Our laboratories filter, degas and pressurise small vessels with several different machines. We want to replace them with one bench diaphragm pump that gives both vacuum and pressure, for sale as well as for our own rooms.

1. Volume: 10,000 a year. Factory cost: 110 US dollars or less.
2. The delivered air must be free of oil.
3. Free flow of at least 25 L/min on 60 Hz. Less on 50 Hz is acceptable.
4. Vacuum down to 200 mbar absolute. Pressure up to 3.5 bar gauge, held continuously.
5. A blocked outlet must never take the pump above 5 bar.
6. The user sets and reads vacuum and pressure separately. A setting must not creep while the pump runs.
7. Supply is 100 V at 50 or 60 Hz, from an earthed NEMA 5-15 socket. The user may move the pump between the two frequencies.
8. It runs all day in rooms from 5 to 35 °C and protects itself if it overheats.
9. It fits a bay 210 mm deep, 170 mm wide and 270 mm high, cord excluded.
10. Mass 7 kg or less, carried in one hand. It must not wander on a smooth bench.
11. Hoses have a 6.35 mm bore. The gauges are our stock type: 50 mm, back entry, 1/4 NPT.
12. Dust from the hoses must not reach the valves. A technician cleans and services the pump with hand tools.
13. A 12 mm test finger must not reach moving or live parts.
14. Bearings last 5,000 hours at full pressure.

---

## From litres and bar to loads

A four-pole motor on 60 Hz turns at 1,800 rpm less slip; I reckon on 1,575 rpm under load. If a quarter of the flow is lost in valves and passages, the pump must sweep 25 / 0.75 / 1,575 = 21 cm³ a turn.

For 200 mbar, the chamber's largest volume must be at least 1,013 / 200 = 5.1 times its smallest. That leaves about 5 cm³ of dead space.

Pressure runs to 3.5 bar and may never pass 5, so I set the relief at 4.4 bar and size the load path for that.

## One wide head on a short stroke

| Choice | Taken | Alternative | Why the alternative loses |
|---|---|---|---|
| Heads | one | two | a second diaphragm, rod, head and valve set, when one gives the flow |
| Stroke | 5 mm | 8 mm, narrower diaphragm | over the same 14 mm flexing ring, cloth length varies by 4% instead of 1.6% |
| Motor speed | four poles | two poles | 5,000 h means about 950 million strokes instead of 470 million |
| Motor type | shaded pole | capacitor | runs cooler and starts harder, but adds a capacitor and a second phase; cost decides |
| Motor frame | stator in the pump housing | framed motor on a bracket | pays for end shields and a bracket that the housing replaces |

The diaphragm is clamped outside about 88 mm and carried by a 60 mm disc. Its mean working area is π/3 × (44² + 44 × 30 + 30²) = 4,350 mm². Times 5 mm, that is 21.8 cm³ a turn, or 34 L/min swept.

At 4.4 bar the rod takes 0.44 × 4,350 = 1,910 N. The crank overhangs the main bearing's middle by 17.5 mm and the bearings are 94 mm apart, so the main bearing takes 1,910 × 111.5 / 94 = 2,270 N. The 15 mm shaft sees 33 N·m there, or 101 MPa, pulsing once a turn. With a notch factor of 2.5 for the collar's sharp shoulder the amplitude is 126 MPa, against a fatigue limit of about 250 MPa for C45 steel.

The cam must surround a 14 mm shaft end at 2.5 mm throw. With 3 mm of wall at its thinnest, its radius is 7 + 2.5 + 3 = 12.5 mm, hence a rod bearing with a 25 mm bore.

Torque peaks below 1,910 N × 2.5 mm = 4.8 N·m, far above what this motor can pull. A flywheel on the eccentric helps the rotor carry the crank through compression and offsets the rod's weight.

## Squeezing out the last air

Air left at top centre limits the vacuum. The head's roof follows the disc and diaphragm, with 0.4 mm over the disc: 1.1 cm³. The inlet valve's screw dips into a hollow in the disc. I estimate a volume ratio of about 7.

The diaphragm is neoprene round a nylon cloth. It is moulded dished, so that the cloth is not stretched at the ends of the stroke. Its 2 mm rim is squeezed to 1.6 mm against a metal stop.

The valves are 0.076 mm stainless reeds over slots 3 mm wide. Closed against 4.4 bar, a reed is bent across the slot to 0.75 × 0.44 × (3 / 0.076)² = 510 MPa, which spring-hard strip bears statically; its fatigue over 470 million strokes has still to be worked out and tested.

On each side the air passes two foam filters and an S-shaped muffling channel, all open upward under one gasket and cover.

## One motor, two frequencies

Each pole has 84 main turns. On 60 Hz the pole flux is 100 / (4.44 × 60 × 336) = 1.12 mWb, and the 7.45 × 50 mm yoke carries half of it at 1.5 T. On 50 Hz the same winding would need 1.8 T and saturate. A switch therefore adds 16 turns a pole, which brings the yoke back to 1.5 T. With a plain changeover the pump would run whenever it is plugged in, so the switch is a rocker with an off position between 50 and 60 Hz. Its price and its fit in the 24.5 mm cut-out have still to be checked.

A fan behind the front grille blows past the crank and coils and out through the rear louvres. A self-resetting protector on the winding opens at 130 °C.

## Settings that stay put

A needle bleeds air into the vacuum side. On the pressure side a spring holds a ball on a 3.2 mm seat: 0.51 N/mm × 6.9 mm = 3.5 N on 8.0 mm², or 4.4 bar. The stem's collar stops on the sleeve, so nobody can set it higher. A second spring under each knob presses with about 21 N when closed and loads the thread against creep; it goes slack at ten turns.

## Materials and processes at 10,000 a year

| Pieces | Material | Process | What it asks of the shape |
|---|---|---|---|
| Housing, rear cover, head, cover, rod, retainer | aluminium A380 | die casting, then machining | draft, even walls, 0.5 mm stock on seats |
| Stator and rotor cores | electrical steel | stamping | one 0.5 mm sheet profile each |
| Rotor cage | aluminium A356 | cast in the core | closed slots, end rings |
| Shading rings | copper | stamping | closed flat loop |
| Windings | copper wire | needle winding | 3.2 mm lane between poles |
| Shaft | steel C45 | turning, grinding | seats ground in one holding |
| Eccentric | sintered steel | pressing, grinding | few levels, no undercut |
| Fan; grille | PA6; PC-ABS V0 | injection moulding | even walls, draft |
| Diaphragm; feet | neoprene; natural rubber | rubber moulding | cloth or stud held in the mould |
| Gasket; filters | neoprene; foam | die cutting | flat outlines |
| Reeds, backing plates; handle | stainless; steel S355 | stamping, bending | holes clear of bends |
| Regulator sleeves, stems | brass | turning | bar sizes |
| Regulator and relief springs | stainless steel 304 | coiling | seats that carry the end coils |
| Diaphragm ply | nylon cloth | forming over a pad | plain dished ring |
| Pole wraps | insulating tape | winding | 0.4 mm of room round each pole |

Die casting serves the cost aim, since ports, bosses and channels come out of the tool.

Bought in are bearings, wave washer, gauges, hose elbows, switch, protector, cord and bushing, relief ball, warning label and fasteners.

## Order of assembly

1. Crimp the rings on the stator, wind and varnish it, and shrink the heated housing on.
2. Lower rod and eccentric through the neck. Slide the rotor in from behind and tighten the set screw through the floor.
3. Wire and fit the rear cover, then the switch.
4. Screw diaphragm and retainer to the rod; fit the head with its reeds, and the handle.
5. Add filters, gasket, cover, regulators, gauges and elbows.
6. Fit fan, grille, warning label and feet. Test earth, current, flow and vacuum.

## Check against the brief

| Need | Verdict |
|---|---|
| 1 Cost | not costed; served by one head, the built-in shaded-pole motor and die casting |
| 2 Oil-free | met: no oil in the air path, bearings outside it |
| 3 Flow 25 L/min | to be tested; needs 73% of the 34 L/min swept |
| 4 Vacuum 200 mbar | to be tested; a ratio of 7 gives about 145 mbar at best |
| 4 Pressure 3.5 bar | to be tested; estimated mean torque 0.44 N·m at 4.1 bar, motor 0.57 N·m |
| 5 Under 5 bar | ball lifts at a nominal 4.4 bar; the spring's tolerance is to be worked out, and the rise at full flow is to be tested |
| 6 Set and read | met, with a regulator and gauge a side; creep to be tested |
| 7 Supply | met by the tapped winding, 1.5 T at either setting, and earthed plug; the protector's trip with the 60 Hz setting on 50 Hz is to be tested |
| 8 All day at 35 °C | to be tested; see below |
| 9 Size | met: 186 × 145 × 235 mm with a knob nine turns open |
| 10 Mass, staying put | met on mass at an estimated 5.9 kg, with a strap handle for one hand; grip of the four suction feet to be tested |
| 11 Hoses, gauges | met: 6.35 mm barbs, 1/4 NPT ports for 50 mm back-entry gauges |
| 12 Dust, service | service met for filters, reeds and diaphragm: hand tools reach them; dust not shown: foam on both sides, but its pore size is to be chosen and tested; the main and rod bearings are bonded in, a factory job on which the buyer must be asked |
| 13 Test finger | met: widest opening 6.5 mm |
| 14 Bearings 5,000 h | to be tested; estimate 7,400 h at 4.1 bar |

Weak spots, still open:

- The motor starts only with the pressure and vacuum let off; I estimate 0.2 N·m at standstill, and 200 mbar alone can ask 0.081 × 4,350 N × 2.5 mm = 0.9 N·m. It needs an unloading valve or a stronger start.
- The winding may reach about 120 °C in a 40 °C room, close to the protector's 130 °C. On a 110 V supply at 60 Hz it may trip in long runs above about 28 °C. More copper or cooling air must cure this before release.
- The gauges must come off before the cover; this one I accept, since hand tools do it.
- A tripped pump left switched on restarts by itself once the winding cools, even with a technician's fingers at the fan. A label on the flange over the grille therefore says to pull the plug before opening it. The hazard remains until the protector is changed for one that stays open until switched off.

design.py (build123d, millimetres) builds the pieces and their assembly, and ends with product, the parts list, where each made piece names the folder of its shop programs. Its other words: bodies: what moves as one, the first standing still; joins: how the copies of a body hold; joints: a tree, each at 0 in the pose drawn; after: joints that move first; holds_by: the pair that keeps a setting, or hand, or load; stops: copies that meet at the end of a range; loops: pins that close a linkage; springs: their two ends; cables: drawn only; order: each copy with the way it comes from, and how far; show: about six seconds of the product at work; comes_out: pulls right out; along: threaded on before the wire is fixed; slings: cloth or cord fast to two bodies; in_place: wound, tied or threaded where it sits; limbs: a latch, tab or flap that bends as part of its piece; yearly: how many are made in a year; spec: the ratings, loads, sizes and flows of such a product; harnesses: wires and cables with their ends, holds and runs, cut to length. Part 1 of 2:

FILE: design.py
"""Bench diaphragm vacuum and pressure pump, 100 V. The shaft lies along x, under the middle of the head; the grille faces +x."""
from functools import cache
from math import cos, pi, radians, sin, tan

from build123d import *


# Threads: major diameter, pitch, tap drill
M3, M4, M5, M6, M6_FINE = (3, 0.5, 2.5), (4, 0.7, 3.3), (5, 0.8, 4.2), (6, 1, 5), (6, 0.75, 5.3)
NPT_4 = (13.25, 1.411, 11.4)  # 1/4 NPT, ASME B1.20.1, at the small end; ports and bought fittings are drawn plain
NPT_8 = (10.24, 0.941, 9)
NPT_TAPER, PIPE_TIP = 1 / 16, 10
CLEAR = {M3: 3.4, M4: 4.5, M5: 5.5}
POINT = 140  # carbide drills
TIE_CORE, GRILLE_CORE = (3.8, 11, 0.7), (2.85, 7.5, 0.7)  # cored for thread-forming screws, DIN 7500: mouth, depth, draft
COVER_CORES, PORT_CORE = [(3.2, 9.5, 1)] + 4 * [(3.2, 15, 1)], (10.6, 12, 2)  # cored, then drilled and tapped
FOOT_TAP, ROD_TAP = (M4, 7.5), (M4, 7.5)  # thread and depth
REED_TAP, COVER_TAP, PORT_TAP, GAUGE_TAP, STEM_TAP = (M3, 5.1), (M4, 8), (NPT_4, 13.8), (NPT_4, 12.5), (M6_FINE, 10.5)
STOCK, DRAFT, CORE_DRAFT, CAST_R = 0.5, 0.7, 1.3, 0.8  # on the die castings
LEAD, SHAFT_LEAD = 0.8, 0.5  # chamfers at the mouths of seats and on the shaft

# Body
FRONT, SEAM, BACK, AXIS = 55, -72, -125, 66
SIDE, SOLE, BOTTOM, KNEE, TOP, CORNER = 54, 46, 9.5, 41, 129.5, 10
WALL, BAND, BAND_STEP = 2.4, 5, 0.3
GROOVE_W, GROOVE_DEEP, GROOVE_FROM = 7, 1.2, 38
NOTCHES = [(109.5, 5, 4.5), (99.5, 5, 4.5), (20, 3, 3)]  # height, length, width
NECK_R, THROAT_R, THROAT_Z = 49.3, 44, 123
FLANGE, FLANGE_Z, DECK, BOLT = 107.5, 137.5, 146, 40.5
WEB_X, WEB_T, HUB_X, HUB_D, LIP_D = -12, 3.5, -9, 51, 36  # bearing wall
WINDOW_D, WINDOW_R, RIB_T, RIB_OFF = 26, 41, 2, 20  # air windows and stator ribs
FEET = [(x, y) for x in (36, -67.5) for y in (-41, 41)]
FOOT_D, FOOT_H, PAD_D, STUD_Z = 42, 7.5, 8.6, 4.5
TIE_Y, TIE_L, TIE_LUG_X, TIE_BOSS = 46.5, 100, -31.5, 10
LOCK_4, LOCK_5, WASHER_5 = (4.1, 7, 1.2), (5.1, 9.2, 1.2), (5.3, 10, 1)  # DIN 7980, DIN 127 B, ISO 7089; the split rings are drawn closed
HEAD_BOLTS = [(x, y) for x in (BOLT, -BOLT) for y in (-BOLT, BOLT)]

# Grille and rear face
SLAT_Z, SLAT_PITCH, SLATS, REAR_SLATS = 15.7, 8.2, 14, 11
SLAT_DEEP, SLAT_T, MULLIONS = 4, 2.2, (-25, 0, 25)
GRILLE_X, GRILLE_T, GRILLE_PAD = 43.5, 7, 2.5  # the frame behind the slats
LABEL = (80, 6, 0.2)  # on the flange's front, over the grille
GRILLE_SCREWS = [(s * y, SLAT_Z + k * SLAT_PITCH) for y, k in ((45.5, 11.5), (40.5, 0.5)) for s in (-1, 1)]
RECESS, END_T, LOUVRE, VENT_R = 3.5, 2.8, 5.6, (23, 41)
PANEL_X = BACK + RECESS
CORD_AT, CORD_HOLE, CORD_FLATS, CORD_D = (36.5, 28), 14, 12.6, 7.8
EARTH_AT, LUG_T, PIPS = (42, 56), 0.8, [(0, AXIS), (-41, 20)]
EARTH_SPOT, TOOTHED_4, THIN_NUT = (9.525, 0.3), (4.3, 8, 0.5), 2  # bare seats for the earth screw, DIN 6798 A, ISO 4035
TIE_BARS, TIE_BAR = [(y, SLAT_Z + k * SLAT_PITCH) for y, k in ((30, 4.5), (30, 8.5), (12, 1.5))], (3, 9, 2.5)  # bridges over three vents, for cable ties
SWITCH_AT, SWITCH_SIZE, SWITCH_CUT, SWITCH_DEEP, PADDLE_TILT = (-106, 52.6, 105), 28, 24, 16, 10

# Motor
STATOR_X, STACK, STATOR_D, YOKE_R, POLE_W = -37, 50, 99.9, 42.5, 20
SHOE_ROOT, SHOE_TIP, LANE = 32, 20.5, 3.2  # the lane between the poles stays free for the winding needle
TIP_STEP, TIP_FROM = 0.6, 18  # a wider gap under the leading tip, from this angle on, helps the start
ROTOR_D, AIR_GAP, BARS, END_RING = 52, 0.3, 22, (13, 25.2, 8)
BAR_ENDS, SKEW = ((19.6, 1.15), (23.75, 1.75)), 360 / BARS  # distance from the axis, radius
WRAP, EXTRA_BUILD, COIL_BUILD, COIL_IN, COIL_OUT = 0.4, 2.8, 14, 30.5, 40.5
MAIN_TURNS, EXTRA_TURNS, WIRE = 84, 16, 1  # on each pole; 60 Hz takes the main winding, 50 Hz both in series
SHADE_ANGLE, SHADE_R, SHADE_T, SHADE_W, SHADED, SHADE_LIP = 27, 26.7, 1.9, 2.4, 10, 0.5
SHADE_EYE = (STACK + 2.2, SHADED - 2 * SHADE_LIP)
VOLTS, AMPS, AMPS_50, RPM, PRESSURE = 100, 5.3, 4.5, 1575, 4.1
MAIN_BEARING, REAR_BEARING, ROD_BEARING = (15, 42, 13, 23.6), (12, 32, 10, 18.4), (25, 47, 12, 32)  # ISO 15: 6302, 6201, 6005
MAIN_SEAT = MAIN_BEARING[1] + 0.02  # H7: the bearing slides in cold, with retaining compound
STATOR_SEAT = STATOR_D - 0.1  # on six ribs; still 0.04 tight at 80 C
REAR_SEAT, REGISTER = REAR_BEARING[1] + 0.02, STATOR_D + 0.06
MAIN_X, REAR_X, WAVE_H = -24, -116.5, 1.6  # the bearings' rear faces
REAR_GUARD = -97  # the rear hub reaches into the winding and keeps the leads off the shaft
NOSE_D, NOSE_X, COLLAR_D, ROTOR_BORE, FLAT, FLAT_X = 14, 40, 20, 17, 6, 9
MOTOR_MID = STATOR_X - STACK / 2
PROTECTOR = (18, 8, 4)  # over its sleeve

# Drive
THROW, WEIGHT_R, WEIGHT_FLAT, WEIGHT_T, CHEEK_D, CHEEK_T = 2.5, 34, 28, 16, 30, 1
CAM_D, CAM_LEAD, SET_MOUTH, KEY_HOLE = ROD_BEARING[0] + 0.006, (0.3, 1), (6.6, 10), 6.5
EYE_D, EYE_W, DISC_D, RETAINER_T, RETAINER_RIM, RETAINER_PITCH = 56, 12, 60, 4, 1.7, 22
EYE_SEAT, EYE_LIP_D, EYE_LIP_T = ROD_BEARING[1] + 0.02, 42, 1.5  # the bearing is bonded against a shoulder
SHANK_W, DISC_T, SCREW_RIB, RETAINER_HUB = 26, 6, (8.4, 12), 42
FAN_X, FAN_D, FAN_H, FAN_HUB, FAN_WALL, BLADES = 29, 88, 12, 36, 2, 6
FAN_BACK = FAN_X - EYE_W / 2 - CHEEK_T - WEIGHT_T  # its hub bears on the flywheel
CLIP_X, CLIP_GROOVE = FAN_X + FAN_H / 2 + 0.4, (10, 1.25)  # DIN 6799
BLADE_CHORDS = ((15, 15, 0), (19, 17, 0), (28, 23, 8), (FAN_D / 2, 32, 10))  # radius, width, rise
DIAPHRAGM_D, DIAPHRAGM_T, PINCHED, PLY_T, PLY_HOLE = 100, 2, 1.6, 0.3, 48
BEAD = [(45.4, -1), (48.8, -1), (47.9, 1.8), (46.3, 1.8)]  # on the diaphragm's rim, and its groove in the head
ROD_L = DECK - PINCHED - AXIS
SET_X = EYE_W / 2 + CHEEK_T + WEIGHT_T / 2

# Head: heights from its underside
HEAD_STEPS, DRUM_R, RIM_Z, PORT_Z, PORT_W, SCALLOP_R = (3.4, 5.2, 7), 52.5, 27, 14.2, 24, 6.3
PORT_Y = 52.8
LAND, FLOOR, ROOF_GAP, ROOM_R, DIVIDER = 24.5, 11, 0.4, 46.5, 5
ROOF, ROOF_R = THROW + RETAINER_T + ROOF_GAP, DISC_D / 2
POCKET_X, POCKET_Y, POCKET_W, CHANNEL_W, CHANNEL_Y, CHAMBER_Y = (-15, 8), -39.5, 9.5, 4.4, (-29, -21.5), -16.5
POST_AT, POST_D = (26, -4.7), 3.6
CHAMBER = [(-50, CHAMBER_Y), (20, CHAMBER_Y), (20, -50), (50, -50), (50, 50), (-50, 50)]
CORINGS = [[(left, -50), (right, -50), (right, y), (left, y)] for left, right, y in ((-30, -20.2, -20), (10.5, 17.5, -33))]
FLOOR_FALL = [(30, FLOOR), (36, 6.5)]  # the floor follows the roof under it
LARGE_FILTER = [(-3.2, FLOOR), (28, FLOOR), (34, FLOOR_FALL[1][1]), (43.3, FLOOR_FALL[1][1]), (43.3, LAND + 0.3), (-3.2, LAND + 0.3)], 10  # outline, thickness
SMALL_FILTER = [(POCKET_X[0] + 0.7, FLOOR_FALL[1][1]), (POCKET_X[1] - 0.7, FLOOR_FALL[1][1]), (POCKET_X[1], LAND + 0.3), (POCKET_X[0], LAND + 0.3)], POCKET_W  # open-cell; it fills its pocket, so that all air passes through it
VALVE_R, VALVE_ANGLE, VALVE_SLOT, SLOT_AT, SEAT_W, SEAT_DEEP = 19, 10, (12, 3), 16, 11.113, 0.3
REED_T, REED_W, REED_CORNER, REED_HOLE, KEEPER_T, REED_LIFT = 0.076, 10, 4, 3.2, 0.61, 6
GASKET_T, GASKET_SET, GASKET_PORT = 1.5, 1.2, 6

# Cover: heights from its underside
COVER_Z, COVER_R, COVER_T, COVER_BOLT = DECK + LAND + GASKET_SET, 49.6, 4, 30.5
COVER_SCREWS = [(-3, 0)] + [(x, y) for x in (-COVER_BOLT, COVER_BOLT) for y in (-COVER_BOLT, COVER_BOLT)]  # one is off centre, so that cover and gasket fit one way only
STOP_D, STOP_ROOM, BOSS_R, COVER_SINK = 6.4, 6.8, 5.6, 9.4  # stops that set the gasket's squeeze, the land round them, ISO 15065
TOWER, TOWER_Y, TOWER_WALL, TOWER_TOP, GAUGE_ROOF, TOWER_TAP = (36.5, 23), 33.5, 3.2, 6.5, 9, (NPT_8, 9.5)
REGULATOR_AT, REGULATOR_LEAN, GAUGE_AT, GAUGE_LEAN = (-9.2, 27.3), -9, (10.3, 20.8), 49

# Regulators: heights from the top of the tower
NIPPLE, HEX_Z, HEX_AF, SPRING_Z, SLEEVE_TOP, KNOB_Z, KNOB_D, KNOB_H = -6.5, (6.5, 13), 12.7, 15, 20, 22.5, 17, 6
PIPE_END, PIPE_NECK = 3.5, 8.8
SEAT_Z, SEAT_D, VENT_Z, VENT_D, NEEDLE_D, NEEDLE_TIP, NEEDLE_ANGLE, STEM_THREAD, SPIGOT_D = 4, 3.2, 8.4, 2.5, 4, 1.8, 8, (10.5, 21), 9.5
BALL_D, BALL_LIFT, RELIEF_BORE, RELIEF_TOP, RUN_OUT = 4, 1, 3.4, 18.5, (4.9, 1.5)  # the pressure side has a sprung ball
RELIEF_D, RELIEF_WIRE, RELIEF_FREE = 3.2, 0.4, 18.6  # screwed home it lifts at 4.4 bar, and at 0.5 bar less for each turn
BALL_Z = SEAT_Z + (BALL_D ** 2 - SEAT_D ** 2) ** 0.5 / 2
RELIEF_Z = BALL_Z + (BALL_D ** 2 - (RELIEF_D - 2 * RELIEF_WIRE) ** 2) ** 0.5 / 2
SPRING_D, SPRING_WIRE, SPRING_FREE, OPEN_TURNS = 12.6, 1.1, 15, 13  # the spring is slack two turns before the stem leaves its thread

# Gauges and elbows
GAUGE_D, GAUGE_DEEP, GAUGE_NECK, GAUGE_OUT, GAUGE_SWEEP = 49, 22.5, 8, 3, 270
ELBOW_OUT, ELBOW_IN, TAIL_L, TAIL_D = 14.5, 9, 24, 6.35

# Handle
STRAP_W, STRAP_T, STRAP_Y, STRAP_X, STRAP_LEAN, STRAP_LEG = 19, 2.28, 55.2, -45, 13, 86
GRIP_RIB, TAB_R, BEND_K, CLINCH_HOLE = (80, 5, 2.5, 2), 7.2, 0.38, 6.4
BEND_ARC = pi / 2 * STRAP_T * (1 + BEND_K)

UP, DOWN = (Align.CENTER, Align.CENTER, Align.MIN), (Align.CENTER, Align.CENTER, Align.MAX)
CUT, KEEP = Mode.SUBTRACT, Mode.INTERSECT


def slope(degrees):
    return tan(radians(degrees))


def forward(x, y=0, z=0):
    """A place whose z points to the grille and whose y points up."""
    return Location(Plane((x, y, z), (0, 1, 0), (1, 0, 0)))


def backward(x, y=0, z=0):
    return Location(Plane((x, y, z), (0, -1, 0), (-1, 0, 0)))


def drafted(sketch, height, taper, radius=0):
    with BuildPart() as prism:
        extrude([f if f.normal_at().Z > 0 else -f for f in sketch.faces()], height, taper=taper)
        if radius:
            fillet(prism.edges().group_by(Axis.Z)[-1], radius)
    return prism.part


def peg(d, height, taper):
    with BuildPart() as cone:
        Cone(d / 2, d / 2 - height * slope(taper), height, align=UP)
    return cone.part


def turned(*points):
    """The solid that an outline of (radius, z) sweeps round z."""
    with BuildPart() as solid:
        with BuildSketch(Plane.XZ):
            Polygon(*points, align=None)
        revolve(axis=Axis.Z)
    return solid.part


def drill_depth(thread, depth):
    return round(depth + 1.6 * thread[1], 1)


def tapped(thread, depth, point=POINT):
    """A blind tapped hole below z = 0, with the drill's run-on and point."""
    r, core, deep = thread[0] / 2, thread[2] / 2, drill_depth(thread, depth)
    return turned((0, 1), (r, 1), (r, -depth), (core, -depth), (core, -deep), (0, -deep - core / slope(point / 2)))


def seat(d, depth):
    """A bore above z = 0, with its lead-in."""
    r = d / 2
    return turned((0, 0), (r + LEAD, 0), (r, LEAD), (r, depth), (0, depth))


def section(inset):
    """The body's outline across the shaft, inset from its widest."""
    with BuildSketch() as outline:
        Polygon((-SOLE, BOTTOM), (SOLE, BOTTOM), (SIDE, KNEE), (SIDE, TOP), (-SIDE, TOP), (-SIDE, KNEE), align=None)
        if inset:
            offset(amount=-inset, kind=Kind.INTERSECTION)
        for level, radius in ((2, CORNER), (1, 2 * CORNER), (0, 2.5 + inset)):
            fillet(outline.vertices().group_by(Axis.Y)[level], radius - inset)
    return outline.sketch


def motor_room(inset):
    """The inside of the motor's end, with six ribs that centre the stator."""
    with BuildSketch() as ribs:
        with Locations((0, AXIS)):
            Rectangle(RIB_T, 2 * TOP)
            with GridLocations(0, 2 * RIB_OFF, 1, 2):
                Rectangle(2 * SIDE, RIB_T)
            Circle(STATOR_D / 2 - STOCK, mode=CUT)
    with BuildSketch() as room:
        add(section(inset))
        add(ribs.sketch, mode=CUT)
    return room.sketch


FRONT_INSET = FRONT * slope(DRAFT) + WALL
SEAM_INSET = -SEAM * slope(DRAFT)
MOTOR_INSET = SEAM_INSET + GROOVE_DEEP + 1.5


def tie_lugs():
    with BuildSketch() as lugs:
        with GridLocations(2 * TIE_Y + 2, 0, 2, 1):
            SlotOverall(10.4, 8.4)
    return lugs.sketch


def throat():
    with BuildPart() as bore:
        with Locations(Location((0, 0, DECK + STOCK), (180, 0, 0))):
            add(peg(2 * THROAT_R, DECK + STOCK - THROAT_Z, 2))
    return bore.part


@cache
def housing_casting():
    with BuildSketch() as flange_end:
        with Locations((0, FLANGE_Z)):
            Rectangle(FLANGE, 12, align=(Align.CENTER, Align.MIN))
    with BuildPart() as flange:
        with Locations(forward(0), backward(0)):
            add(drafted(flange_end.sketch, FLANGE / 2 - STOCK, DRAFT))
        split(bisect_by=Plane.XY.offset(DECK + STOCK), keep=Keep.BOTTOM)
        fillet([e for e in flange.edges() if abs(e.center().X) > BOLT and abs(e.center().Y) > BOLT], 4)
    with BuildPart() as groove:
        with BuildSketch(Plane(backward(SEAM + GROOVE_W))):
            add(section(-1))
            Rectangle(2 * GROOVE_FROM, 3 * TOP, mode=CUT)
            Rectangle(3 * SIDE, 2 * BOTTOM + 8, mode=CUT)
        extrude(amount=GROOVE_W)
        with Locations(backward(0)):
            add(drafted(section(GROOVE_DEEP), -SEAM, DRAFT), mode=CUT)
    with BuildSketch() as grille_lugs:
        for y, z in GRILLE_SCREWS:
            with Locations((y * 1.035, z)):
                SlotOverall(11, 8)
    with BuildSketch() as spokes:
        Rectangle(2 * SIDE - 6, 4)
        Rectangle(3, 2 * SIDE)
    with BuildPart() as housing:
        with Locations(forward(0)):
            add(drafted(section(0), FRONT - BAND, DRAFT))
            add(drafted(section(BAND_STEP), FRONT, DRAFT))
        fillet(housing.faces().sort_by(Axis.X)[-1].edges(), 1)
        with Locations(backward(0)):
            add(drafted(section(0), -SEAM, DRAFT))
        add(groove.part, mode=CUT)
        with Locations((0, 0, TOP - 4)):
            Cylinder(NECK_R, DECK - TOP, align=UP)
        add(flange.part)
        with Locations(*[Location((x, y, BOTTOM + 2), (180, 0, 0)) for x, y in FEET]):
            add(peg(PAD_D, BOTTOM + 2 - FOOT_H, 3))
        with Locations(backward(FRONT)):  # crank room
            add(drafted(section(FRONT_INSET), FRONT - WEB_X, CORE_DRAFT, CAST_R), mode=CUT)
        with Locations(forward(SEAM)):
            add(drafted(motor_room(MOTOR_INSET), WEB_X - WEB_T - SEAM, CORE_DRAFT, CAST_R), mode=CUT)
        with Locations(forward(WEB_X)):
            add(drafted(grille_lugs.sketch, GRILLE_X - WEB_X, 1))
        with Locations(forward(WEB_X, 0, AXIS)):
            add(peg(HUB_D, HUB_X - WEB_X, 5))
        with Locations(backward(WEB_X - WEB_T, 0, AXIS)):
            add(peg(HUB_D, WEB_X - WEB_T - MAIN_X, 4))
            add(drafted(spokes.sketch, 4, 5))
            add(drafted(tie_lugs(), WEB_X - WEB_T - TIE_LUG_X, 2))
        with Locations(forward(MAIN_X, 0, AXIS)):
            add(peg(MAIN_BEARING[1] - STOCK, MAIN_BEARING[2] - STOCK, 2.5), mode=CUT)
            add(peg(LIP_D + 1, HUB_X - MAIN_X, 2.5), mode=CUT)
            with PolarLocations(WINDOW_R, 4, 45):
                add(peg(WINDOW_D, HUB_X - MAIN_X, 5), mode=CUT)
        with Locations(*[forward(TIE_LUG_X, y, AXIS) for y in (-TIE_Y, TIE_Y)]):
            add(peg(*TIE_CORE), mode=CUT)
        with Locations(*[backward(GRILLE_X, y, z) for y, z in GRILLE_SCREWS]):
            add(peg(*GRILLE_CORE), mode=CUT)
        for z, length, width in NOTCHES:
            with BuildSketch(Plane.XZ):
                with Locations((SEAM + length / 2, z)):
                    Trapezoid(width, length, 87, rotation=-90)
            extrude(amount=SIDE, both=True, mode=CUT)
        add(throat(), mode=CUT)
    return housing.part


def make_housing():
    with BuildPart() as housing:
        add(housing_casting())
        split(bisect_by=Plane.XY.offset(DECK), keep=Keep.BOTTOM)
        with Locations((0, 0, DECK)):
            Cylinder(DIAPHRAGM_D / 2 + 1, PINCHED, align=DOWN, mode=CUT)
            add(turned((0, 0), (THROAT_R + PINCHED + 0.6, 0), (THROAT_R - 1, -PINCHED - 1.6), (0, -PINCHED - 1.6)), mode=CUT)  # eases the diaphragm's bend
            for x, y in HEAD_BOLTS:  # the rear pair pass through to the handle
                with Locations((x, y)):
                    Cylinder((M5[0] if x > 0 else CLEAR[M5]) / 2, DECK - FLANGE_Z, align=DOWN, mode=CUT)
        with Locations(forward(SEAM, 0, AXIS)):
            add(seat(STATOR_SEAT, STATOR_X - SEAM), mode=CUT)
        with Locations(forward(MAIN_X, 0, AXIS)):
            add(seat(MAIN_SEAT, MAIN_BEARING[2]), mode=CUT)
        with Locations((SET_X, 0, BOTTOM)):  # a driver reaches the set screw through the floor
            Cylinder(KEY_HOLE / 2, 2 * WALL, align=UP, mode=CUT)
        with Locations(*[Location((x, y, FOOT_H), (180, 0, 0)) for x, y in FEET]):
            add(tapped(*FOOT_TAP), mode=CUT)
    return housing.part


REAR_INSET = 0.5
REAR_FLOOR = PANEL_X + END_T
REAR_HUB = REAR_X + REAR_BEARING[2]
TIE_X = PANEL_X + 1


def switch_window():
    with BuildSketch() as square:
        Rectangle(SWITCH_CUT + 0.5, SWITCH_CUT + 0.5)
    with BuildPart() as window:
        with Locations(Location(SWITCH_AT, (90, 0, 0))):
            add(drafted(square.sketch, 4, 3))
            Box(SWITCH_SIZE + 0.6, SWITCH_SIZE + 0.6, 3, align=DOWN)  # a flat seat for the bezel
    return window.part


@cache
def rear_casting():
    rim = REAR_INSET + (SEAM - BACK) * slope(DRAFT) + WALL
    gaps = [(0, SLAT_Z + (k + 0.5) * SLAT_PITCH) for k in range(REAR_SLATS)]
    with BuildSketch() as sunk:  # between the slats, the blank panel over them, and room for cord and screws
        with Locations(*gaps):
            Rectangle(2 * SIDE, LOUVRE)
        with Locations((0, gaps[-1][1] + SLAT_PITCH - LOUVRE / 2)):
            Rectangle(2 * SIDE, SIDE, align=(Align.CENTER, Align.MIN))
        for y, k, rows, wide in ((CORD_AT[0] + 4, 1, 2, 28), (TIE_Y, 5, 2, 22), (-TIE_Y, 5.5, 1, 11)):
            with Locations((y, gaps[0][1] + k * SLAT_PITCH)):
                Rectangle(wide, rows * SLAT_PITCH + LOUVRE)
        add(section(rim), mode=KEEP)
    with BuildSketch() as vents:
        for _, z in gaps[1:]:
            rise = abs(z - AXIS)
            inner = max(VENT_R[0] ** 2 - (rise - LOUVRE / 2) ** 2, 16) ** 0.5
            outer = min(((VENT_R[1] + 4) ** 2 - rise ** 2) ** 0.5, VENT_R[1] - 6) if z < AXIS + 5 else VENT_R[1]
            outer = min(outer, 26) if z < KNEE else outer
            with Locations((0, z)), GridLocations(inner + outer, 0, 2, 1):
                Rectangle(outer - inner, LOUVRE - 1)
    with BuildSketch() as cord_hole:  # two flats keep the bushing from turning
        Circle(CORD_HOLE / 2 + 0.15)
        Rectangle(2 * CORD_HOLE, CORD_FLATS + 0.3, mode=KEEP)
    with BuildSketch() as tie_bars:
        with Locations(*TIE_BARS):
            Rectangle(*TIE_BAR[:2])
    with BuildPart() as cover:
        with Locations(backward(SEAM)):
            add(drafted(section(REAR_INSET), SEAM - BACK, DRAFT))
        fillet(cover.faces().sort_by(Axis.X)[0].edges(), 1.2)
        with Locations(backward(SEAM)):
            add(drafted(motor_room(REAR_INSET + WALL), SEAM - REAR_FLOOR, CORE_DRAFT, CAST_R), mode=CUT)
        with Locations(forward(REAR_FLOOR, 0, AXIS)):
            add(peg(REAR_BEARING[1] + 8, REAR_GUARD - REAR_FLOOR, 2))
            add(drafted(tie_lugs(), TIE_BOSS, 3))
        with Locations(backward(REAR_GUARD, 0, AXIS)):
            add(peg(REAR_BEARING[1] - STOCK, REAR_GUARD - REAR_X + WAVE_H - STOCK, 1.5), mode=CUT)
        with Locations(forward(REAR_FLOOR)):
            add(drafted(tie_bars.sketch, TIE_BAR[2], 5, CAST_R))
        with Locations(forward(BACK)):
            add(drafted(sunk.sketch, RECESS, 5), mode=CUT)
        with Locations(forward(PANEL_X)):
            add(drafted(vents.sketch, END_T, 5), mode=CUT)
        with Locations(forward(PANEL_X, *CORD_AT)):
            add(drafted(cord_hole.sketch, END_T, 3), mode=CUT)
        with Locations(*[backward(PANEL_X, *at) for at in PIPS]):
            add(peg(4.4, RECESS + 0.6, 5))
        add(switch_window(), mode=CUT)
    return cover.part


def make_rear_cover():
    with BuildPart() as cover:
        add(rear_casting())
        with Locations(backward(SEAM, 0, AXIS)):  # it centres on the stator
            add(seat(REGISTER, SEAM - STATOR_X + STACK + 1), mode=CUT)
        with Locations(backward(REAR_GUARD, 0, AXIS)):
            add(seat(REAR_SEAT, REAR_GUARD - REAR_X + WAVE_H), mode=CUT)
        with Locations(*[forward(TIE_X, y, AXIS) for y in (-TIE_Y, TIE_Y)]):
            Cylinder(CLEAR[M4] / 2, END_T + TIE_BOSS, align=UP, mode=CUT)
            Cylinder(3.8, RECESS, align=DOWN, mode=CUT)
        with Locations(forward(PANEL_X, *EARTH_AT)):
            Cylinder(CLEAR[M4] / 2, END_T, align=UP, mode=CUT)
        with Locations(EARTH, EARTH_HEAD):
            Cylinder(EARTH_SPOT[0] / 2, RECESS + 1, align=UP, mode=CUT)
    return cover.part


def make_grille():
    edge = FRONT_INSET + 0.5
    with BuildSketch() as windows:
        add(section(edge + 3))
        with Locations(*[(y, AXIS) for y in MULLIONS]):
            Rectangle(2.5, 2 * TOP, mode=CUT)
        with Locations(*GRILLE_SCREWS):
            Circle(5.5, mode=CUT)
    with BuildSketch() as slats:
        with Locations(*[(0, SLAT_Z + k * SLAT_PITCH) for k in range(SLATS)]):
            Rectangle(2 * SIDE, SLAT_T)
        add(section(edge), mode=KEEP)
    with BuildPart() as grille:
        add(drafted(section(edge), GRILLE_T, 1).mirror(Plane.XY.offset(GRILLE_T / 2)))
        add(drafted(windows.sketch, GRILLE_T, 1), mode=CUT)
        with Locations((0, 0, GRILLE_T)):
            add(drafted(slats.sketch, SLAT_DEEP, 2))
        with Locations(*GRILLE_SCREWS):
            add(turned((0, 0), (CLEAR[M3] / 2, 0), (CLEAR[M3] / 2 + 0.05, GRILLE_PAD), (3.2, GRILLE_PAD), (3.4, 2 * GRILLE_T), (0, 2 * GRILLE_T)), mode=CUT)
    return grille.part


def make_foot():
    r = FOOT_D / 2
    with BuildPart() as foot:
        add(turned((0, 1.6), (5, 1.6), (r - 1.5, 0), (r, 0), (r, 1.2), (8, 4), (6.5, 5), (6, FOOT_H), (0, FOOT_H)))
        with Locations(STUD):
            add(make_foot_stud(), mode=CUT)
    return foot.part


def pole_shoe(gap=0):
    """Its outline about a pole along x."""
    return [(0, 0), (SHOE_TIP + gap, -SHOE_TIP), (SHOE_ROOT + gap, -POLE_W / 2), (SHOE_ROOT + gap, POLE_W / 2), (SHOE_TIP + gap, SHOE_TIP)]


def make_stator_core():
    bore, neck = ROTOR_D / 2 + AIR_GAP, SHADE_EYE[1]
    with BuildSketch() as notches:  # for a shading ring; the lips lie toward the bore
        with Locations((SHADE_R + SHADE_T, 0)):
            Rectangle(8, SHADED + 2 * SHADE_W + 0.5, align=(Align.MAX, Align.CENTER))
        with Locations((SHADE_R, neck / 2)):
            Rectangle(8, 4, align=(Align.CENTER, Align.MIN))
        Rectangle(STATOR_D, neck, mode=CUT)
        Rectangle(2 * SHADE_R, SHADED, mode=CUT)
    with BuildSketch() as step:
        Circle(bore + TIP_STEP)
        Polygon((0, 0), (YOKE_R, -YOKE_R), (YOKE_R, -YOKE_R * slope(TIP_FROM)), align=None, mode=KEEP)
    with BuildSketch() as pole:
        Polygon(*pole_shoe(), align=None)
        Rectangle(YOKE_R + 1, POLE_W, align=(Align.MIN, Align.CENTER))
        Circle(bore, mode=CUT)
        with PolarLocations(0, 2, -45, 180):
            Rectangle(STATOR_D, LANE, mode=CUT)
        add(step.sketch, mode=CUT)
        add(notches.sketch, rotation=SHADE_ANGLE, mode=CUT)
    with BuildPart() as core:
        with BuildSketch():
            Circle(STATOR_D / 2)
            Circle(YOKE_R, mode=CUT)
            with PolarLocations(0, 4):
                add(pole.sketch)
            with PolarLocations(TIE_Y + 3, 2):
                SlotCenterToCenter(6, CLEAR[M4], mode=CUT)
        extrude(amount=STACK / 2, both=True)
    return core.part


def make_shading_ring(spread=0):
    """As crimped under the lips of its tooth; the blank is spread to pass over them."""
    eye = (SHADE_EYE[0] - spread, SHADE_EYE[1] + spread)
    with BuildPart() as ring:
        with BuildSketch():
            RectangleRounded(*(size + 2 * SHADE_W for size in eye), 2)
            RectangleRounded(*eye, 0.8, mode=CUT)
        extrude(amount=SHADE_T)
    return ring.part


def round_pole(inner, outer):
    """What is wound round a pole along z, between two distances from it, inside its share of the slots."""
    lane, across = LANE / 2 ** 0.5, Plane((0, 0, 0), (0, 0, 1), (1, 0, 0))
    with BuildPart() as wound:
        with BuildSketch():
            RectangleRounded(STACK + 2 * outer, POLE_W + 2 * outer, outer)
            RectangleRounded(STACK + 2 * inner, POLE_W + 2 * inner, inner, mode=CUT) if inner else Rectangle(STACK, POLE_W, mode=CUT)
        extrude(amount=COIL_OUT)
        with BuildSketch(across):
            Circle(YOKE_R - WRAP)
            Circle(COIL_IN, mode=CUT)
            Polygon((lane, 0), (YOKE_R + lane, -YOKE_R), (YOKE_R + lane, YOKE_R), align=None, mode=KEEP)
        extrude(amount=STACK, both=True, mode=KEEP)
        with BuildSketch(across):
            Polygon(*pole_shoe(0.5), align=None)
        extrude(amount=STACK / 2 + 0.5, both=True, mode=CUT)
    return wound.part


def make_pole_wrap():
    return round_pole(0, WRAP)


def winding(inner, outer):
    """Four coils from one unbroken wire: it crosses from pole to pole at the front, and has its ends on the top and the near pole."""
    with BuildPart() as coils:
        with Locations(*[Rot(90 * k, 0, 0) for k in range(4)]):
            add(round_pole(inner, outer))
        with BuildSketch(Plane.XZ):
            with Locations((STACK / 2 + (inner + outer) / 2, COIL_OUT - WIRE)):
                Circle(WIRE / 2)
        revolve(axis=-Axis.X, revolution_arc=270)
    return coils.part


@cache
def make_extra_winding():
    return winding(WRAP, WRAP + EXTRA_BUILD)


def make_main_winding():
    with BuildPart() as main:
        add(winding(WRAP + EXTRA_BUILD, WRAP + COIL_BUILD))
        add(make_extra_winding(), mode=CUT)
    return main.part


@cache
def rotor_bars():
    """Skewed by one slot over the stack."""
    with BuildSketch(Plane.XY.offset(-STACK / 2)) as slot:
        (r0, w0), (r1, w1) = BAR_ENDS
        Polygon((r0, -w0), (r1, -w1), (r1, w1), (r0, w0), align=None)
        for r, radius in BAR_ENDS:
            with Locations((r, 0)):
                Circle(radius)
    bar = Solid.extrude_linear_with_rotation(slot.sketch.face(), (0, 0, -STACK / 2), (0, 0, STACK), SKEW)
    return [place * bar for place in PolarLocations(0, BARS)]


def make_rotor_core(outside=0, inside=0):
    """With the stock that the stamped stack has on each diameter."""
    with BuildPart() as core:
        Cylinder(ROTOR_D / 2 + outside, STACK)
        Hole(ROTOR_BORE / 2 - inside)
        add(rotor_bars(), mode=CUT)
    return core.part


def end_rings():
    inner, outer, high = END_RING
    with BuildPart() as rings:
        add(turned((inner, STACK / 2), (outer, STACK / 2), (outer - 0.4, STACK / 2 + high), (inner + 0.5, STACK / 2 + high)))
        mirror(about=Plane.XY)
    return rings.part


def make_rotor_cage():
    with BuildPart() as cage:
        add(end_rings())
        add(rotor_bars())
    return cage.part


# The shaft from the rear: diameter, from, to. Bearing seats are k5; the rotor is shrunk on, 0.04 tight.
SHOULDER_X = SHAFT_LEAD - EYE_W / 2
JOURNALS = [(REAR_BEARING[0] + 0.005, REAR_X - SHAFT_LEAD, REAR_HUB), (ROTOR_BORE - 2, REAR_HUB, STATOR_X - STACK), (ROTOR_BORE + 0.04, STATOR_X - STACK, STATOR_X),
            (COLLAR_D, STATOR_X, MAIN_X), (MAIN_BEARING[0] + 0.005, MAIN_X, SHOULDER_X), (NOSE_D - 0.02, SHOULDER_X, NOSE_X)]
SEAT_MOUTHS = [(JOURNALS[k], JOURNALS[k][end]) for k, end in ((0, 1), (2, 1), (4, 2), (5, 2))]  # each seat, and where its part comes on


def make_shaft():
    with BuildPart() as shaft:
        for d, start, end in JOURNALS:
            with Locations((0, 0, start)):
                Cylinder(d / 2, end - start, align=UP)
        rims = shaft.edges().filter_by(GeomType.CIRCLE)
        chamfer([rims.filter_by_position(Axis.Z, z - 0.1, z + 0.1).sort_by(SortBy.RADIUS)[-1] for _, z in SEAT_MOUTHS], SHAFT_LEAD)
        with Locations((0, FLAT, FLAT_X)):  # flat for the set screw and the fan
            Box(NOSE_D, NOSE_D, NOSE_X, align=(Align.CENTER, Align.MIN, Align.MIN), mode=CUT)
        with Locations((0, 0, CLIP_X)):
            add(ring(CLIP_GROOVE[0], 2 * NOSE_D, CLIP_GROOVE[1]), mode=CUT)
    return shaft.part


def eccentric_blank(stock=0):
    """About the shaft; the cam lies toward -y, where the flywheel is cut back to balance it and the rod."""
    with BuildPart() as eccentric:
        with BuildSketch(Plane.XY.offset(EYE_W / 2 + CHEEK_T)) as weight:
            Circle(WEIGHT_R)
            with Locations((0, -WEIGHT_FLAT)):
                Rectangle(2 * WEIGHT_R, WEIGHT_R, align=(Align.CENTER, Align.MAX), mode=CUT)
            fillet(weight.vertices().group_by(Axis.Y)[0], 3)
        extrude(amount=WEIGHT_T)
        with Locations((0, -THROW, EYE_W / 2)):
            Cylinder(CHEEK_D / 2, CHEEK_T, align=UP)
            Cylinder(CAM_D / 2 + stock, EYE_W, align=DOWN)
        Hole(NOSE_D / 2 - stock)
    return eccentric.part


def make_eccentric():
    with BuildPart() as eccentric:
        add(eccentric_blank())
        with Locations((0, -THROW, -EYE_W / 2)):
            add(turned((CAM_D / 2 - CAM_LEAD[0], 0), (CAM_D, 0), (CAM_D / 2 + CAM_LEAD[0], 2 * CAM_LEAD[1])), mode=CUT)
        chamfer(eccentric.faces().sort_by(Axis.Z)[0].inner_wires()[0].edges(), SHAFT_LEAD)
        with Locations(SET_SCREW):  # opposite the cam, so that it draws the bore onto the side that takes the gas load
            Cylinder(M6[0] / 2, WEIGHT_R, align=DOWN, mode=CUT)
            Cylinder(SET_MOUTH[0] / 2, SET_MOUTH[1], align=DOWN, mode=CUT)
    return eccentric.part


def eye_core():
    r, lip, half = EYE_SEAT / 2, EYE_LIP_D / 2, EYE_W / 2
    return turned((0, half), (r - 0.3, half), (r - 0.8, 0.3 - half), (lip + 0.2, 0.3 - half), (lip, -half - EYE_LIP_T), (0, -half - EYE_LIP_T))


@cache
def rod_casting():
    """About the eye; the shank points along y."""
    r = DISC_D / 2
    with BuildSketch() as shank:
        Circle(EYE_D / 2)
        Rectangle(SHANK_W, ROD_L - 2, align=(Align.CENTER, Align.MIN))
    with BuildSketch() as hollow:
        with Locations((0, ROD_L - DISC_T)):
            RectangleRounded(SHANK_W - 6, ROD_L, 2, align=(Align.CENTER, Align.MAX))
        Circle(EYE_D / 2, mode=CUT)
    with BuildSketch() as ribs:  # they keep the screw holes blind, so that no air passes the diaphragm
        with Locations((0, ROD_L - 2)), GridLocations(RETAINER_PITCH, 0, 2, 1):
            Rectangle(SCREW_RIB[0], SCREW_RIB[1] - 2, align=(Align.CENTER, Align.MAX))
    with BuildPart() as rod:
        add(drafted(shank.sketch, EYE_W / 2, 2))
        with Locations(Location((0, 0, EYE_W / 2), (0, 180, 0))):
            add(drafted(hollow.sketch, EYE_W / 2 - 1.5, 5), mode=CUT)
        with Locations(Location((0, ROD_L, 0), (-90, 0, 0))):
            add(turned((0, 1), (r - 2, 1), (r, -1), (r, -2.5), (r - 11, 0.4 - DISC_T), (0, -DISC_T - 0.4)))
        add(drafted(ribs.sketch, (RETAINER_PITCH + SCREW_RIB[0]) / 2, 1.5))
        split(bisect_by=Plane(Location((0, ROD_L + 0.9, 0), (-88.8, 0, 0))), keep=Keep.BOTTOM)  # stock, with draft
        split(bisect_by=Plane.XY)
        mirror(about=Plane.XY)
        with Locations(Location((0, 0, -EYE_W / 2), (180, 0, 0))):
            add(peg(EYE_D - 1, EYE_LIP_T, 10))
        add(eye_core(), mode=CUT)
    return rod.part


def make_rod():
    with BuildPart() as rod:
        add(rod_casting())
        with Locations(Location((0, 0, EYE_W / 2), (180, 0, 0))):
            add(seat(EYE_SEAT, EYE_W), mode=CUT)
        with Locations(Location((0, ROD_L, 0), (-90, 0, 0))):
            Cylinder(DISC_D, 2 * STOCK, align=UP, mode=CUT)
            with GridLocations(RETAINER_PITCH, RETAINER_PITCH, 2, 2):
                add(tapped(*ROD_TAP), mode=CUT)
    return rod.part


def dished(z):
    """A layer of the diaphragm, z over its underside, as it lies at the bottom of the stroke."""
    return [(PLY_HOLE / 2, z - THROW), (DISC_D / 2, z - THROW), (THROAT_R, z), (DIAPHRAGM_D / 2, z)]


def make_diaphragm_ply():
    return turned(*dished((DIAPHRAGM_T - PLY_T) / 2), *dished((DIAPHRAGM_T + PLY_T) / 2)[::-1])


def make_diaphragm():
    """Moulded dished, which gives the ply its slack."""
    hub = RETAINER_HUB / 2  # a thin lip centres the retainer and leaves the squeezed rubber room
    with BuildPart() as diaphragm:
        add(turned(*dished(0), *dished(DIAPHRAGM_T)[::-1], (hub - 0.1, 0.8 - THROW), (hub - 0.2, -THROW)))
        add(turned(*[(r, z + PINCHED) for r, z in BEAD]))
        add(make_diaphragm_ply(), mode=CUT)
    return diaphragm.part


def retainer_casting():
    """The hub seats on the rod and sets the diaphragm's squeeze; the dish clears the inlet reed's screw."""
    r, hub, top = DISC_D / 2, RETAINER_HUB / 2, RETAINER_T + STOCK
    return turned((0, -PINCHED), (hub - 0.3, -PINCHED), (hub, 0), (r - 1, 0), (r, 0.5), (r, RETAINER_RIM), (r - 1.8, top), (9, top), (4.5, 1.8), (0, 1.8))


def make_retainer():
    with BuildPart() as retainer:
        add(retainer_casting())
        split(bisect_by=Plane.XY.offset(RETAINER_T), keep=Keep.BOTTOM)
        with Locations((0, 0, RETAINER_T)), GridLocations(RETAINER_PITCH, RETAINER_PITCH, 2, 2):
            CounterSinkHole(CLEAR[M4] / 2, 4.5, counter_sink_angle=90)
    return retainer.part


def make_fan():
    with BuildPart() as blade:
        for r, wide, rise in BLADE_CHORDS:
            with BuildSketch(Plane.YZ.offset(r)):
                Polygon((-wide / 2, 0), (wide / 2, rise), (wide / 2, rise + FAN_WALL), (-wide / 2, FAN_WALL), align=None)
        loft(ruled=True)
        Cylinder(FAN_D / 2 - 0.5, 3 * FAN_H, mode=KEEP)
    with BuildSketch() as bore:
        Circle(NOSE_D / 2 - 0.055)
        with Locations((0, FLAT)):
            Rectangle(NOSE_D, NOSE_D, align=(Align.CENTER, Align.MIN), mode=CUT)
    with BuildPart() as fan:
        Cylinder(FAN_HUB / 2, FAN_WALL, align=UP)
        add(peg(NOSE_D + 2 * FAN_WALL + 1, FAN_H / 2, 2))
        add(peg(NOSE_D + 2 * FAN_WALL + 1, FAN_BACK, 2), rotation=(180, 0, 0))
        with PolarLocations(0, BLADES):
            add(blade.part)
        extrude(bore.sketch, FAN_H, both=True, mode=CUT)
    return fan.part


def air_side(turn):
    """One side of the head's dividing wall, less the screw bosses as that side sees them."""
    with BuildSketch() as side:
        Circle(ROOM_R)
        with Locations(Rot(0, 0, 45) * Pos(0, -DIVIDER / 2)):
            Rectangle(3 * ROOM_R, 2 * ROOM_R, align=(Align.CENTER, Align.MAX), mode=KEEP)
        with Locations(Rot(0, 0, turn)), Locations(*COVER_SCREWS):
            Circle(BOSS_R, mode=CUT)
    return side.sketch


def air_rooms(turn):
    """The filter chamber, the port pocket, a blind pocket beside the tower that keeps the walls even, and the deep start of the muffler."""
    with BuildSketch() as rooms:
        for outline in (CHAMBER, *CORINGS):
            Polygon(*outline, align=None)
        with Locations((sum(POCKET_X) / 2, POCKET_Y)):
            Rectangle(POCKET_X[1] - POCKET_X[0], POCKET_W)
        add(air_side(turn), mode=KEEP)
        offset(amount=-1.3)
        offset(amount=1.3)  # rounds the corners
    return rooms.sketch


def muffler():
    """The S-shaped channel from the port pocket to the filter chamber."""
    first, second = CHANNEL_Y
    with BuildSketch() as channel:
        with BuildLine():
            FilletPolyline((0, POCKET_Y), (15, POCKET_Y), (15, first), (-16, first), (-16, second), (24, second), radius=3.7)
            offset(amount=CHANNEL_W / 2)
        make_face()
    return channel.sketch


def port_cores():
    return [port * Location((0, 0, STOCK), (180, 0, 0)) * peg(*PORT_CORE) for port in PORTS]


@cache
def head_casting():
    high = RIM_Z - HEAD_STEPS[0]
    with BuildSketch() as port_pads:
        Rectangle(PORT_W, 2 * PORT_Y + 0.4)
    with BuildSketch() as valve_slot:
        SlotOverall(*VALVE_SLOT)
    with BuildSketch() as reed_pad:
        with Locations((VALVE_R / 2, 0)):
            SlotCenterToCenter(VALVE_R, REED_W)
    with BuildPart() as rooms:
        for turn in (0, 180):
            with Locations(Location((0, 0, LAND + STOCK), (0, 0, turn))):
                for outline, floor in ((air_rooms(turn), FLOOR_FALL[1][1]), (muffler(), FLOOR + 0.5)):
                    add(drafted(outline, LAND + STOCK - floor, 2).mirror(Plane.XY))
        add(turned((0, FLOOR), *FLOOR_FALL, (0, 0)), mode=CUT)
        with Locations(OUTLET_VALVE * Pos(0, 0, SEAT_DEEP - 5)):
            add(drafted(reed_pad.sketch, 5, 4), mode=CUT)
    with BuildPart() as head:
        for k, (low, top) in enumerate(zip((-STOCK, *HEAD_STEPS), HEAD_STEPS)):
            with BuildSketch(Plane.XY.offset(low)):
                RectangleRounded(FLANGE - 1.6 * k, FLANGE - 1.6 * k, 4.5)
            extrude(amount=top - low, taper=3)
        with Locations((0, 0, HEAD_STEPS[0])):
            add(peg(2 * DRUM_R, high, 1))
            add(drafted(port_pads.sketch, high, 1))
        with Locations(Location((0, 0, RIM_Z), (180, 0, 0))):
            add(peg(2 * COVER_R + 1.2, RIM_Z - LAND - STOCK, 5), mode=CUT)
            with Locations(*HEAD_BOLTS):  # room for the screws and their key
                add(peg(2 * SCALLOP_R + 0.8, RIM_Z - HEAD_STEPS[-1], 1.2), mode=CUT)
            with PolarLocations(DRUM_R, 4, 45):
                Box(10, 11, RIM_Z - LAND, align=UP, mode=CUT)
        add(rooms.part, mode=CUT)
        add(port_cores(), mode=CUT)
        for (x, y), core in zip(COVER_SCREWS, COVER_CORES):
            with Locations(Location((x, y, LAND + STOCK), (180, 0, 0))):
                add(peg(*core), mode=CUT)
        with PolarLocations(0, 2), Locations((*POST_AT, FLOOR)):
            add(peg(POST_D, LAND - FLOOR - 2, 2.5))
        with Locations(*[Rot(0, 0, VALVE_ANGLE) * Location((x, 0, FLOOR), (180, 0, 0)) for x in (SLOT_AT, SLOT_AT - 2 * VALVE_R)]):
            add(drafted(valve_slot.sketch, FLOOR - ROOF + 1, 4), mode=CUT)
        r = DISC_D / 2  # the roof follows the retainer and the diaphragm at the top of the stroke
        add(turned((0, -1), (THROAT_R + 0.3, -1), (THROAT_R, 0.55), (r + 4, THROW + 0.3), (r + 0.8, THROW + 0.75), (ROOF_R, ROOF - STOCK), (0, ROOF - STOCK)), mode=CUT)
        add(turned(*BEAD), mode=CUT)
    return head.part


def make_head():
    with BuildPart() as head:
        add(head_casting())
        split(bisect_by=Plane.XY)
        Cylinder(ROOF_R, ROOF, align=UP, mode=CUT)
        with Locations((0, 0, LAND)):
            Cylinder(COVER_R + 0.3, RIM_Z, align=UP, mode=CUT)
            with Locations(*COVER_SCREWS):
                add(tapped(*COVER_TAP), mode=CUT)
        for middle, z in ((VALVE_R / 2, ROOF), (-1.5 * VALVE_R, FLOOR - SEAT_DEEP)):  # seats of the inlet and outlet reeds
            with BuildSketch(Plane.XY.offset(z).rotated((0, 0, VALVE_ANGLE))):
                with Locations((middle, 0)):
                    SlotCenterToCenter(VALVE_R, SEAT_W)
            extrude(amount=SEAT_DEEP, mode=CUT)
        with Locations(INLET_VALVE, OUTLET_VALVE):
            add(tapped(*REED_TAP), mode=CUT)
        with Locations(*PORTS):
            add(tapped(*PORT_TAP), mode=CUT)
        with Locations(*HEAD_BOLTS):
            Hole(CLEAR[M5] / 2)
    return head.part


def valve_strip(reach):
    """Reeds and their backing plates, about the screw."""
    with BuildSketch() as strip:
        with Locations((reach / 2, 0)):
            RectangleRounded(reach + REED_W, REED_W, REED_CORNER)
        Circle(REED_HOLE / 2, mode=CUT)
    return strip.sketch


def make_reed():
    with BuildPart() as reed:
        extrude(valve_strip(VALVE_R), REED_T)
    return reed.part


def make_inlet_plate():
    with BuildPart() as plate:
        extrude(valve_strip(0), KEEPER_T)
    return plate.part


def make_outlet_plate():
    """Its raised end stops the reed."""
    root = REED_W / 2
    with BuildPart() as flat:
        extrude(valve_strip(VALVE_R), KEEPER_T)
    bend = Axis((root, 0, 2 * KEEPER_T), (0, -1, 0))
    with BuildPart() as plate:
        add(flat.part.split(Plane.YZ.offset(root), Keep.BOTTOM))
        revolve(plate.faces().sort_by(Axis.X)[-1], bend, REED_LIFT)
        add(flat.part.split(Plane.YZ.offset(root)).rotate(bend, REED_LIFT))
    return plate.part


def foam_pad(outline, thick):
    with BuildPart() as pad:
        with BuildSketch():
            Polygon(*outline, align=None)
        extrude(amount=thick)
    return pad.part


def make_large_filter():
    return foam_pad(*LARGE_FILTER)


def make_small_filter():
    return foam_pad(*SMALL_FILTER)


def make_gasket():
    with BuildPart() as gasket:
        with BuildSketch():
            Circle(COVER_R)
            with Locations(COVER_SCREWS[0]):
                Circle(STOP_ROOM / 2, mode=CUT)
            with PolarLocations(COVER_R, 4, 45):
                SlotCenterToCenter(2 * (COVER_R - COVER_BOLT * 2 ** 0.5), STOP_ROOM, mode=CUT)
            with GridLocations(0, 2 * POCKET_Y, 1, 2):  # to the gauges and regulators
                Circle(GASKET_PORT / 2, mode=CUT)
        extrude(amount=GASKET_T)
    return gasket.part


def tower(depth, radius):
    """The body that carries a regulator and a gauge (depth 0), or the room in it (depth 1)."""
    wall = depth * TOWER_WALL
    with BuildPart() as body:
        with BuildSketch(Plane.XY.offset(-STOCK)):
            Rectangle(TOWER[0] - 2 * wall, TOWER[1] - 2 * wall)
        extrude(amount=35, taper=2 if wall else 1.2)
        for place, roof in ((REGULATOR_SEAT, TOWER_TOP), (GAUGE_SEAT, GAUGE_ROOF)):
            split(bisect_by=Plane(place).offset(-depth * roof), keep=Keep.BOTTOM)
        fillet(body.edges().filter_by(lambda e: e.center().Z > 0), radius)
    return body.part


@cache
def cover_casting():
    with BuildPart() as cover:
        with Locations((0, 0, -STOCK)):
            add(peg(2 * COVER_R, COVER_T + STOCK, 3))
        fillet(cover.edges().sort_by(Axis.Z)[-1], 0.5)
        with GridLocations(0, 2 * TOWER_Y, 1, 2):
            add(tower(0, 1.8))
        fillet([e for wire in cover.faces().filter_by(Plane.XY).sort_by(Axis.Z)[-1].inner_wires() for e in wire.edges()], 0.8)
        with GridLocations(0, 2 * TOWER_Y, 1, 2):
            add(tower(1, 1), mode=CUT)
        with Locations(*[Location((x, y, -STOCK), (180, 0, 0)) for x, y in COVER_SCREWS]):
            add(peg(STOP_D + 2 * STOCK, GASKET_SET, 5))
    return cover.part


def make_cover():
    with BuildPart() as cover:
        add(cover_casting())
        split(bisect_by=Plane.XY)
        with Locations(*COVER_SCREWS):
            Cylinder(STOP_D / 2, GASKET_SET, align=DOWN)
            with Locations((0, 0, COVER_T)):
                CounterSinkHole(CLEAR[M4] / 2, COVER_SINK / 2, counter_sink_angle=90)
        for place, tap in ((REGULATOR_SEAT, TOWER_TAP), (GAUGE_SEAT, GAUGE_TAP)):
            with GridLocations(0, 2 * TOWER_Y, 1, 2), Locations(place):
                add(tapped(*tap, 118), mode=CUT)
    return cover.part


# The pipe end grows at 1:16 to the gauge size, and its thread runs out into a neck.
PIPE = [(PIPE_TIP / 2 - 0.8, NIPPLE), (PIPE_TIP / 2 + 0.4 * NPT_TAPER, NIPPLE + 0.8), (NPT_8[0] / 2, NIPPLE + (NPT_8[0] - PIPE_TIP) / NPT_TAPER), (NPT_8[0] / 2, PIPE_END)]


def make_regulator_sleeve():
    r, bore = PIPE_NECK / 2, M6_FINE[2] / 2
    with BuildPart() as sleeve:
        add(turned((0, NIPPLE), *PIPE, (r, PIPE_END), (r, HEX_Z[1]), (HEX_AF / 2 - 0.1, HEX_Z[1]), (HEX_AF / 2 - 0.1, SPRING_Z),
                   (SPIGOT_D / 2, SPRING_Z), (SPIGOT_D / 2, SLEEVE_TOP), (0, SLEEVE_TOP)))
        with BuildSketch(Plane.XY.offset(HEX_Z[0])):
            RegularPolygon(HEX_AF / 2, 6, major_radius=False)
        extrude(amount=HEX_Z[1] - HEX_Z[0])
        Hole(SEAT_D / 2)
        with Locations((0, 0, SLEEVE_TOP)):
            Cylinder(bore, SLEEVE_TOP - SEAT_Z, align=DOWN, mode=CUT)
            Cylinder(M6_FINE[0] / 2, STEM_TAP[1], align=DOWN, mode=CUT)
        with Locations(Location((0, 0, VENT_Z), (90, 0, 0))):
            Hole(VENT_D / 2)
    return sleeve.part


# The vacuum stem's cone rests on the edge of the seat; the relief stem's collar stops on the sleeve.
KNOB = [(KNOB_D / 2 - 0.6, KNOB_Z), (KNOB_D / 2, KNOB_Z + 0.6), (KNOB_D / 2, KNOB_Z + KNOB_H - 0.6), (KNOB_D / 2 - 0.6, KNOB_Z + KNOB_H), (0, KNOB_Z + KNOB_H)]
THREAD_START = [(M6_FINE[0] / 2 - 0.5, STEM_THREAD[0]), (M6_FINE[0] / 2, STEM_THREAD[0] + 0.5)]
NEEDLE = [*[(d / 2, SEAT_Z + (d - SEAT_D) / 2 / slope(NEEDLE_ANGLE)) for d in (NEEDLE_TIP, NEEDLE_D)], (NEEDLE_D / 2, STEM_THREAD[0] - 0.5), THREAD_START[1], (M6_FINE[0] / 2, KNOB_Z)]

RELIEF_STEM = [*THREAD_START, (M6_FINE[0] / 2, SLEEVE_TOP), (SPIGOT_D / 2, SLEEVE_TOP), (SPIGOT_D / 2, KNOB_Z)]


def make_regulator_stem():
    return turned((0, NEEDLE[0][1]), *NEEDLE, *KNOB)


def make_relief_stem():
    with BuildPart() as stem:
        add(turned((0, STEM_THREAD[0]), *RELIEF_STEM, *KNOB))
        Cylinder(RELIEF_BORE / 2, RELIEF_TOP, align=UP, mode=CUT)
        with Locations((0, 0, SLEEVE_TOP - RUN_OUT[1])):
            add(ring(RUN_OUT[0], KNOB_D, RUN_OUT[1]), mode=CUT)
    return stem.part


def make_regulator_spring():
    """The room that its coils fill, as fitted."""
    return ring(SPRING_D - 2 * SPRING_WIRE, SPRING_D, KNOB_Z - SPRING_Z)


def make_relief_spring():
    return ring(RELIEF_D - 2 * RELIEF_WIRE, RELIEF_D, RELIEF_TOP - RELIEF_Z)


def handle_tab():
    """The corners of a tab under the flange, from the foot of its leg."""
    root, half, y = BEND_ARC * slope(STRAP_LEAN), STRAP_W / 2 / cos(radians(STRAP_LEAN)), STRAP_Y - STRAP_T
    return [(root - half, y), (-BOLT - STRAP_X - TAB_R, BOLT - TAB_R), (-BOLT - STRAP_X + TAB_R, BOLT - TAB_R), (root + half, y)]


def make_handle():
    """About the middle between the feet of its legs."""
    t, (long, wide, high, corner) = STRAP_T, GRIP_RIB
    with BuildPart() as rib:
        for z in (0, high):
            with BuildSketch(Plane.XY.offset(high - z)):
                RectangleRounded(wide + 2 * z, long + 2 * z, corner + z)
        loft()
    with BuildPart() as bow:
        with BuildSketch(Plane.YZ):
            RectangleRounded(2 * (STRAP_Y + t), 2 * (STRAP_LEG + 2 * t), 2 * t)
            RectangleRounded(2 * STRAP_Y, 2 * (STRAP_LEG + t), t, mode=CUT)
        extrude(amount=STRAP_W / 2, both=True)
        for z, mode in ((2 * t, Mode.ADD), (t, CUT)):
            with Locations((0, 0, STRAP_LEG + z)):
                add(rib.part, mode=mode)
    with BuildPart() as foot:
        for k in range(5):  # the bend runs aslant across the strap
            with BuildSketch(Plane(Location((k / 4 * BEND_ARC * slope(STRAP_LEAN), STRAP_Y - t, 0), (-22.5 * k, 0, 0)))):
                with Locations((0, 1.5 * t)):
                    Rectangle(STRAP_W / cos(radians(STRAP_LEAN)), t)
        loft()
        with BuildSketch(Plane.XY.offset(-2 * t)) as tab:
            Polygon(*handle_tab(), align=None)
            fillet(tab.vertices().group_by(Axis.Y)[0], TAB_R - 1)
        extrude(amount=t)
        with Locations((-BOLT - STRAP_X, BOLT, -t)):  # for the clinch nut of a rear head screw
            Hole(CLINCH_HOLE / 2)
    with BuildPart() as handle:
        add(bow.part, rotation=(0, -STRAP_LEAN, 0))
        split(bisect_by=Plane.XY)
        add([foot.part, foot.part.mirror(Plane.XZ)])
    return handle.part
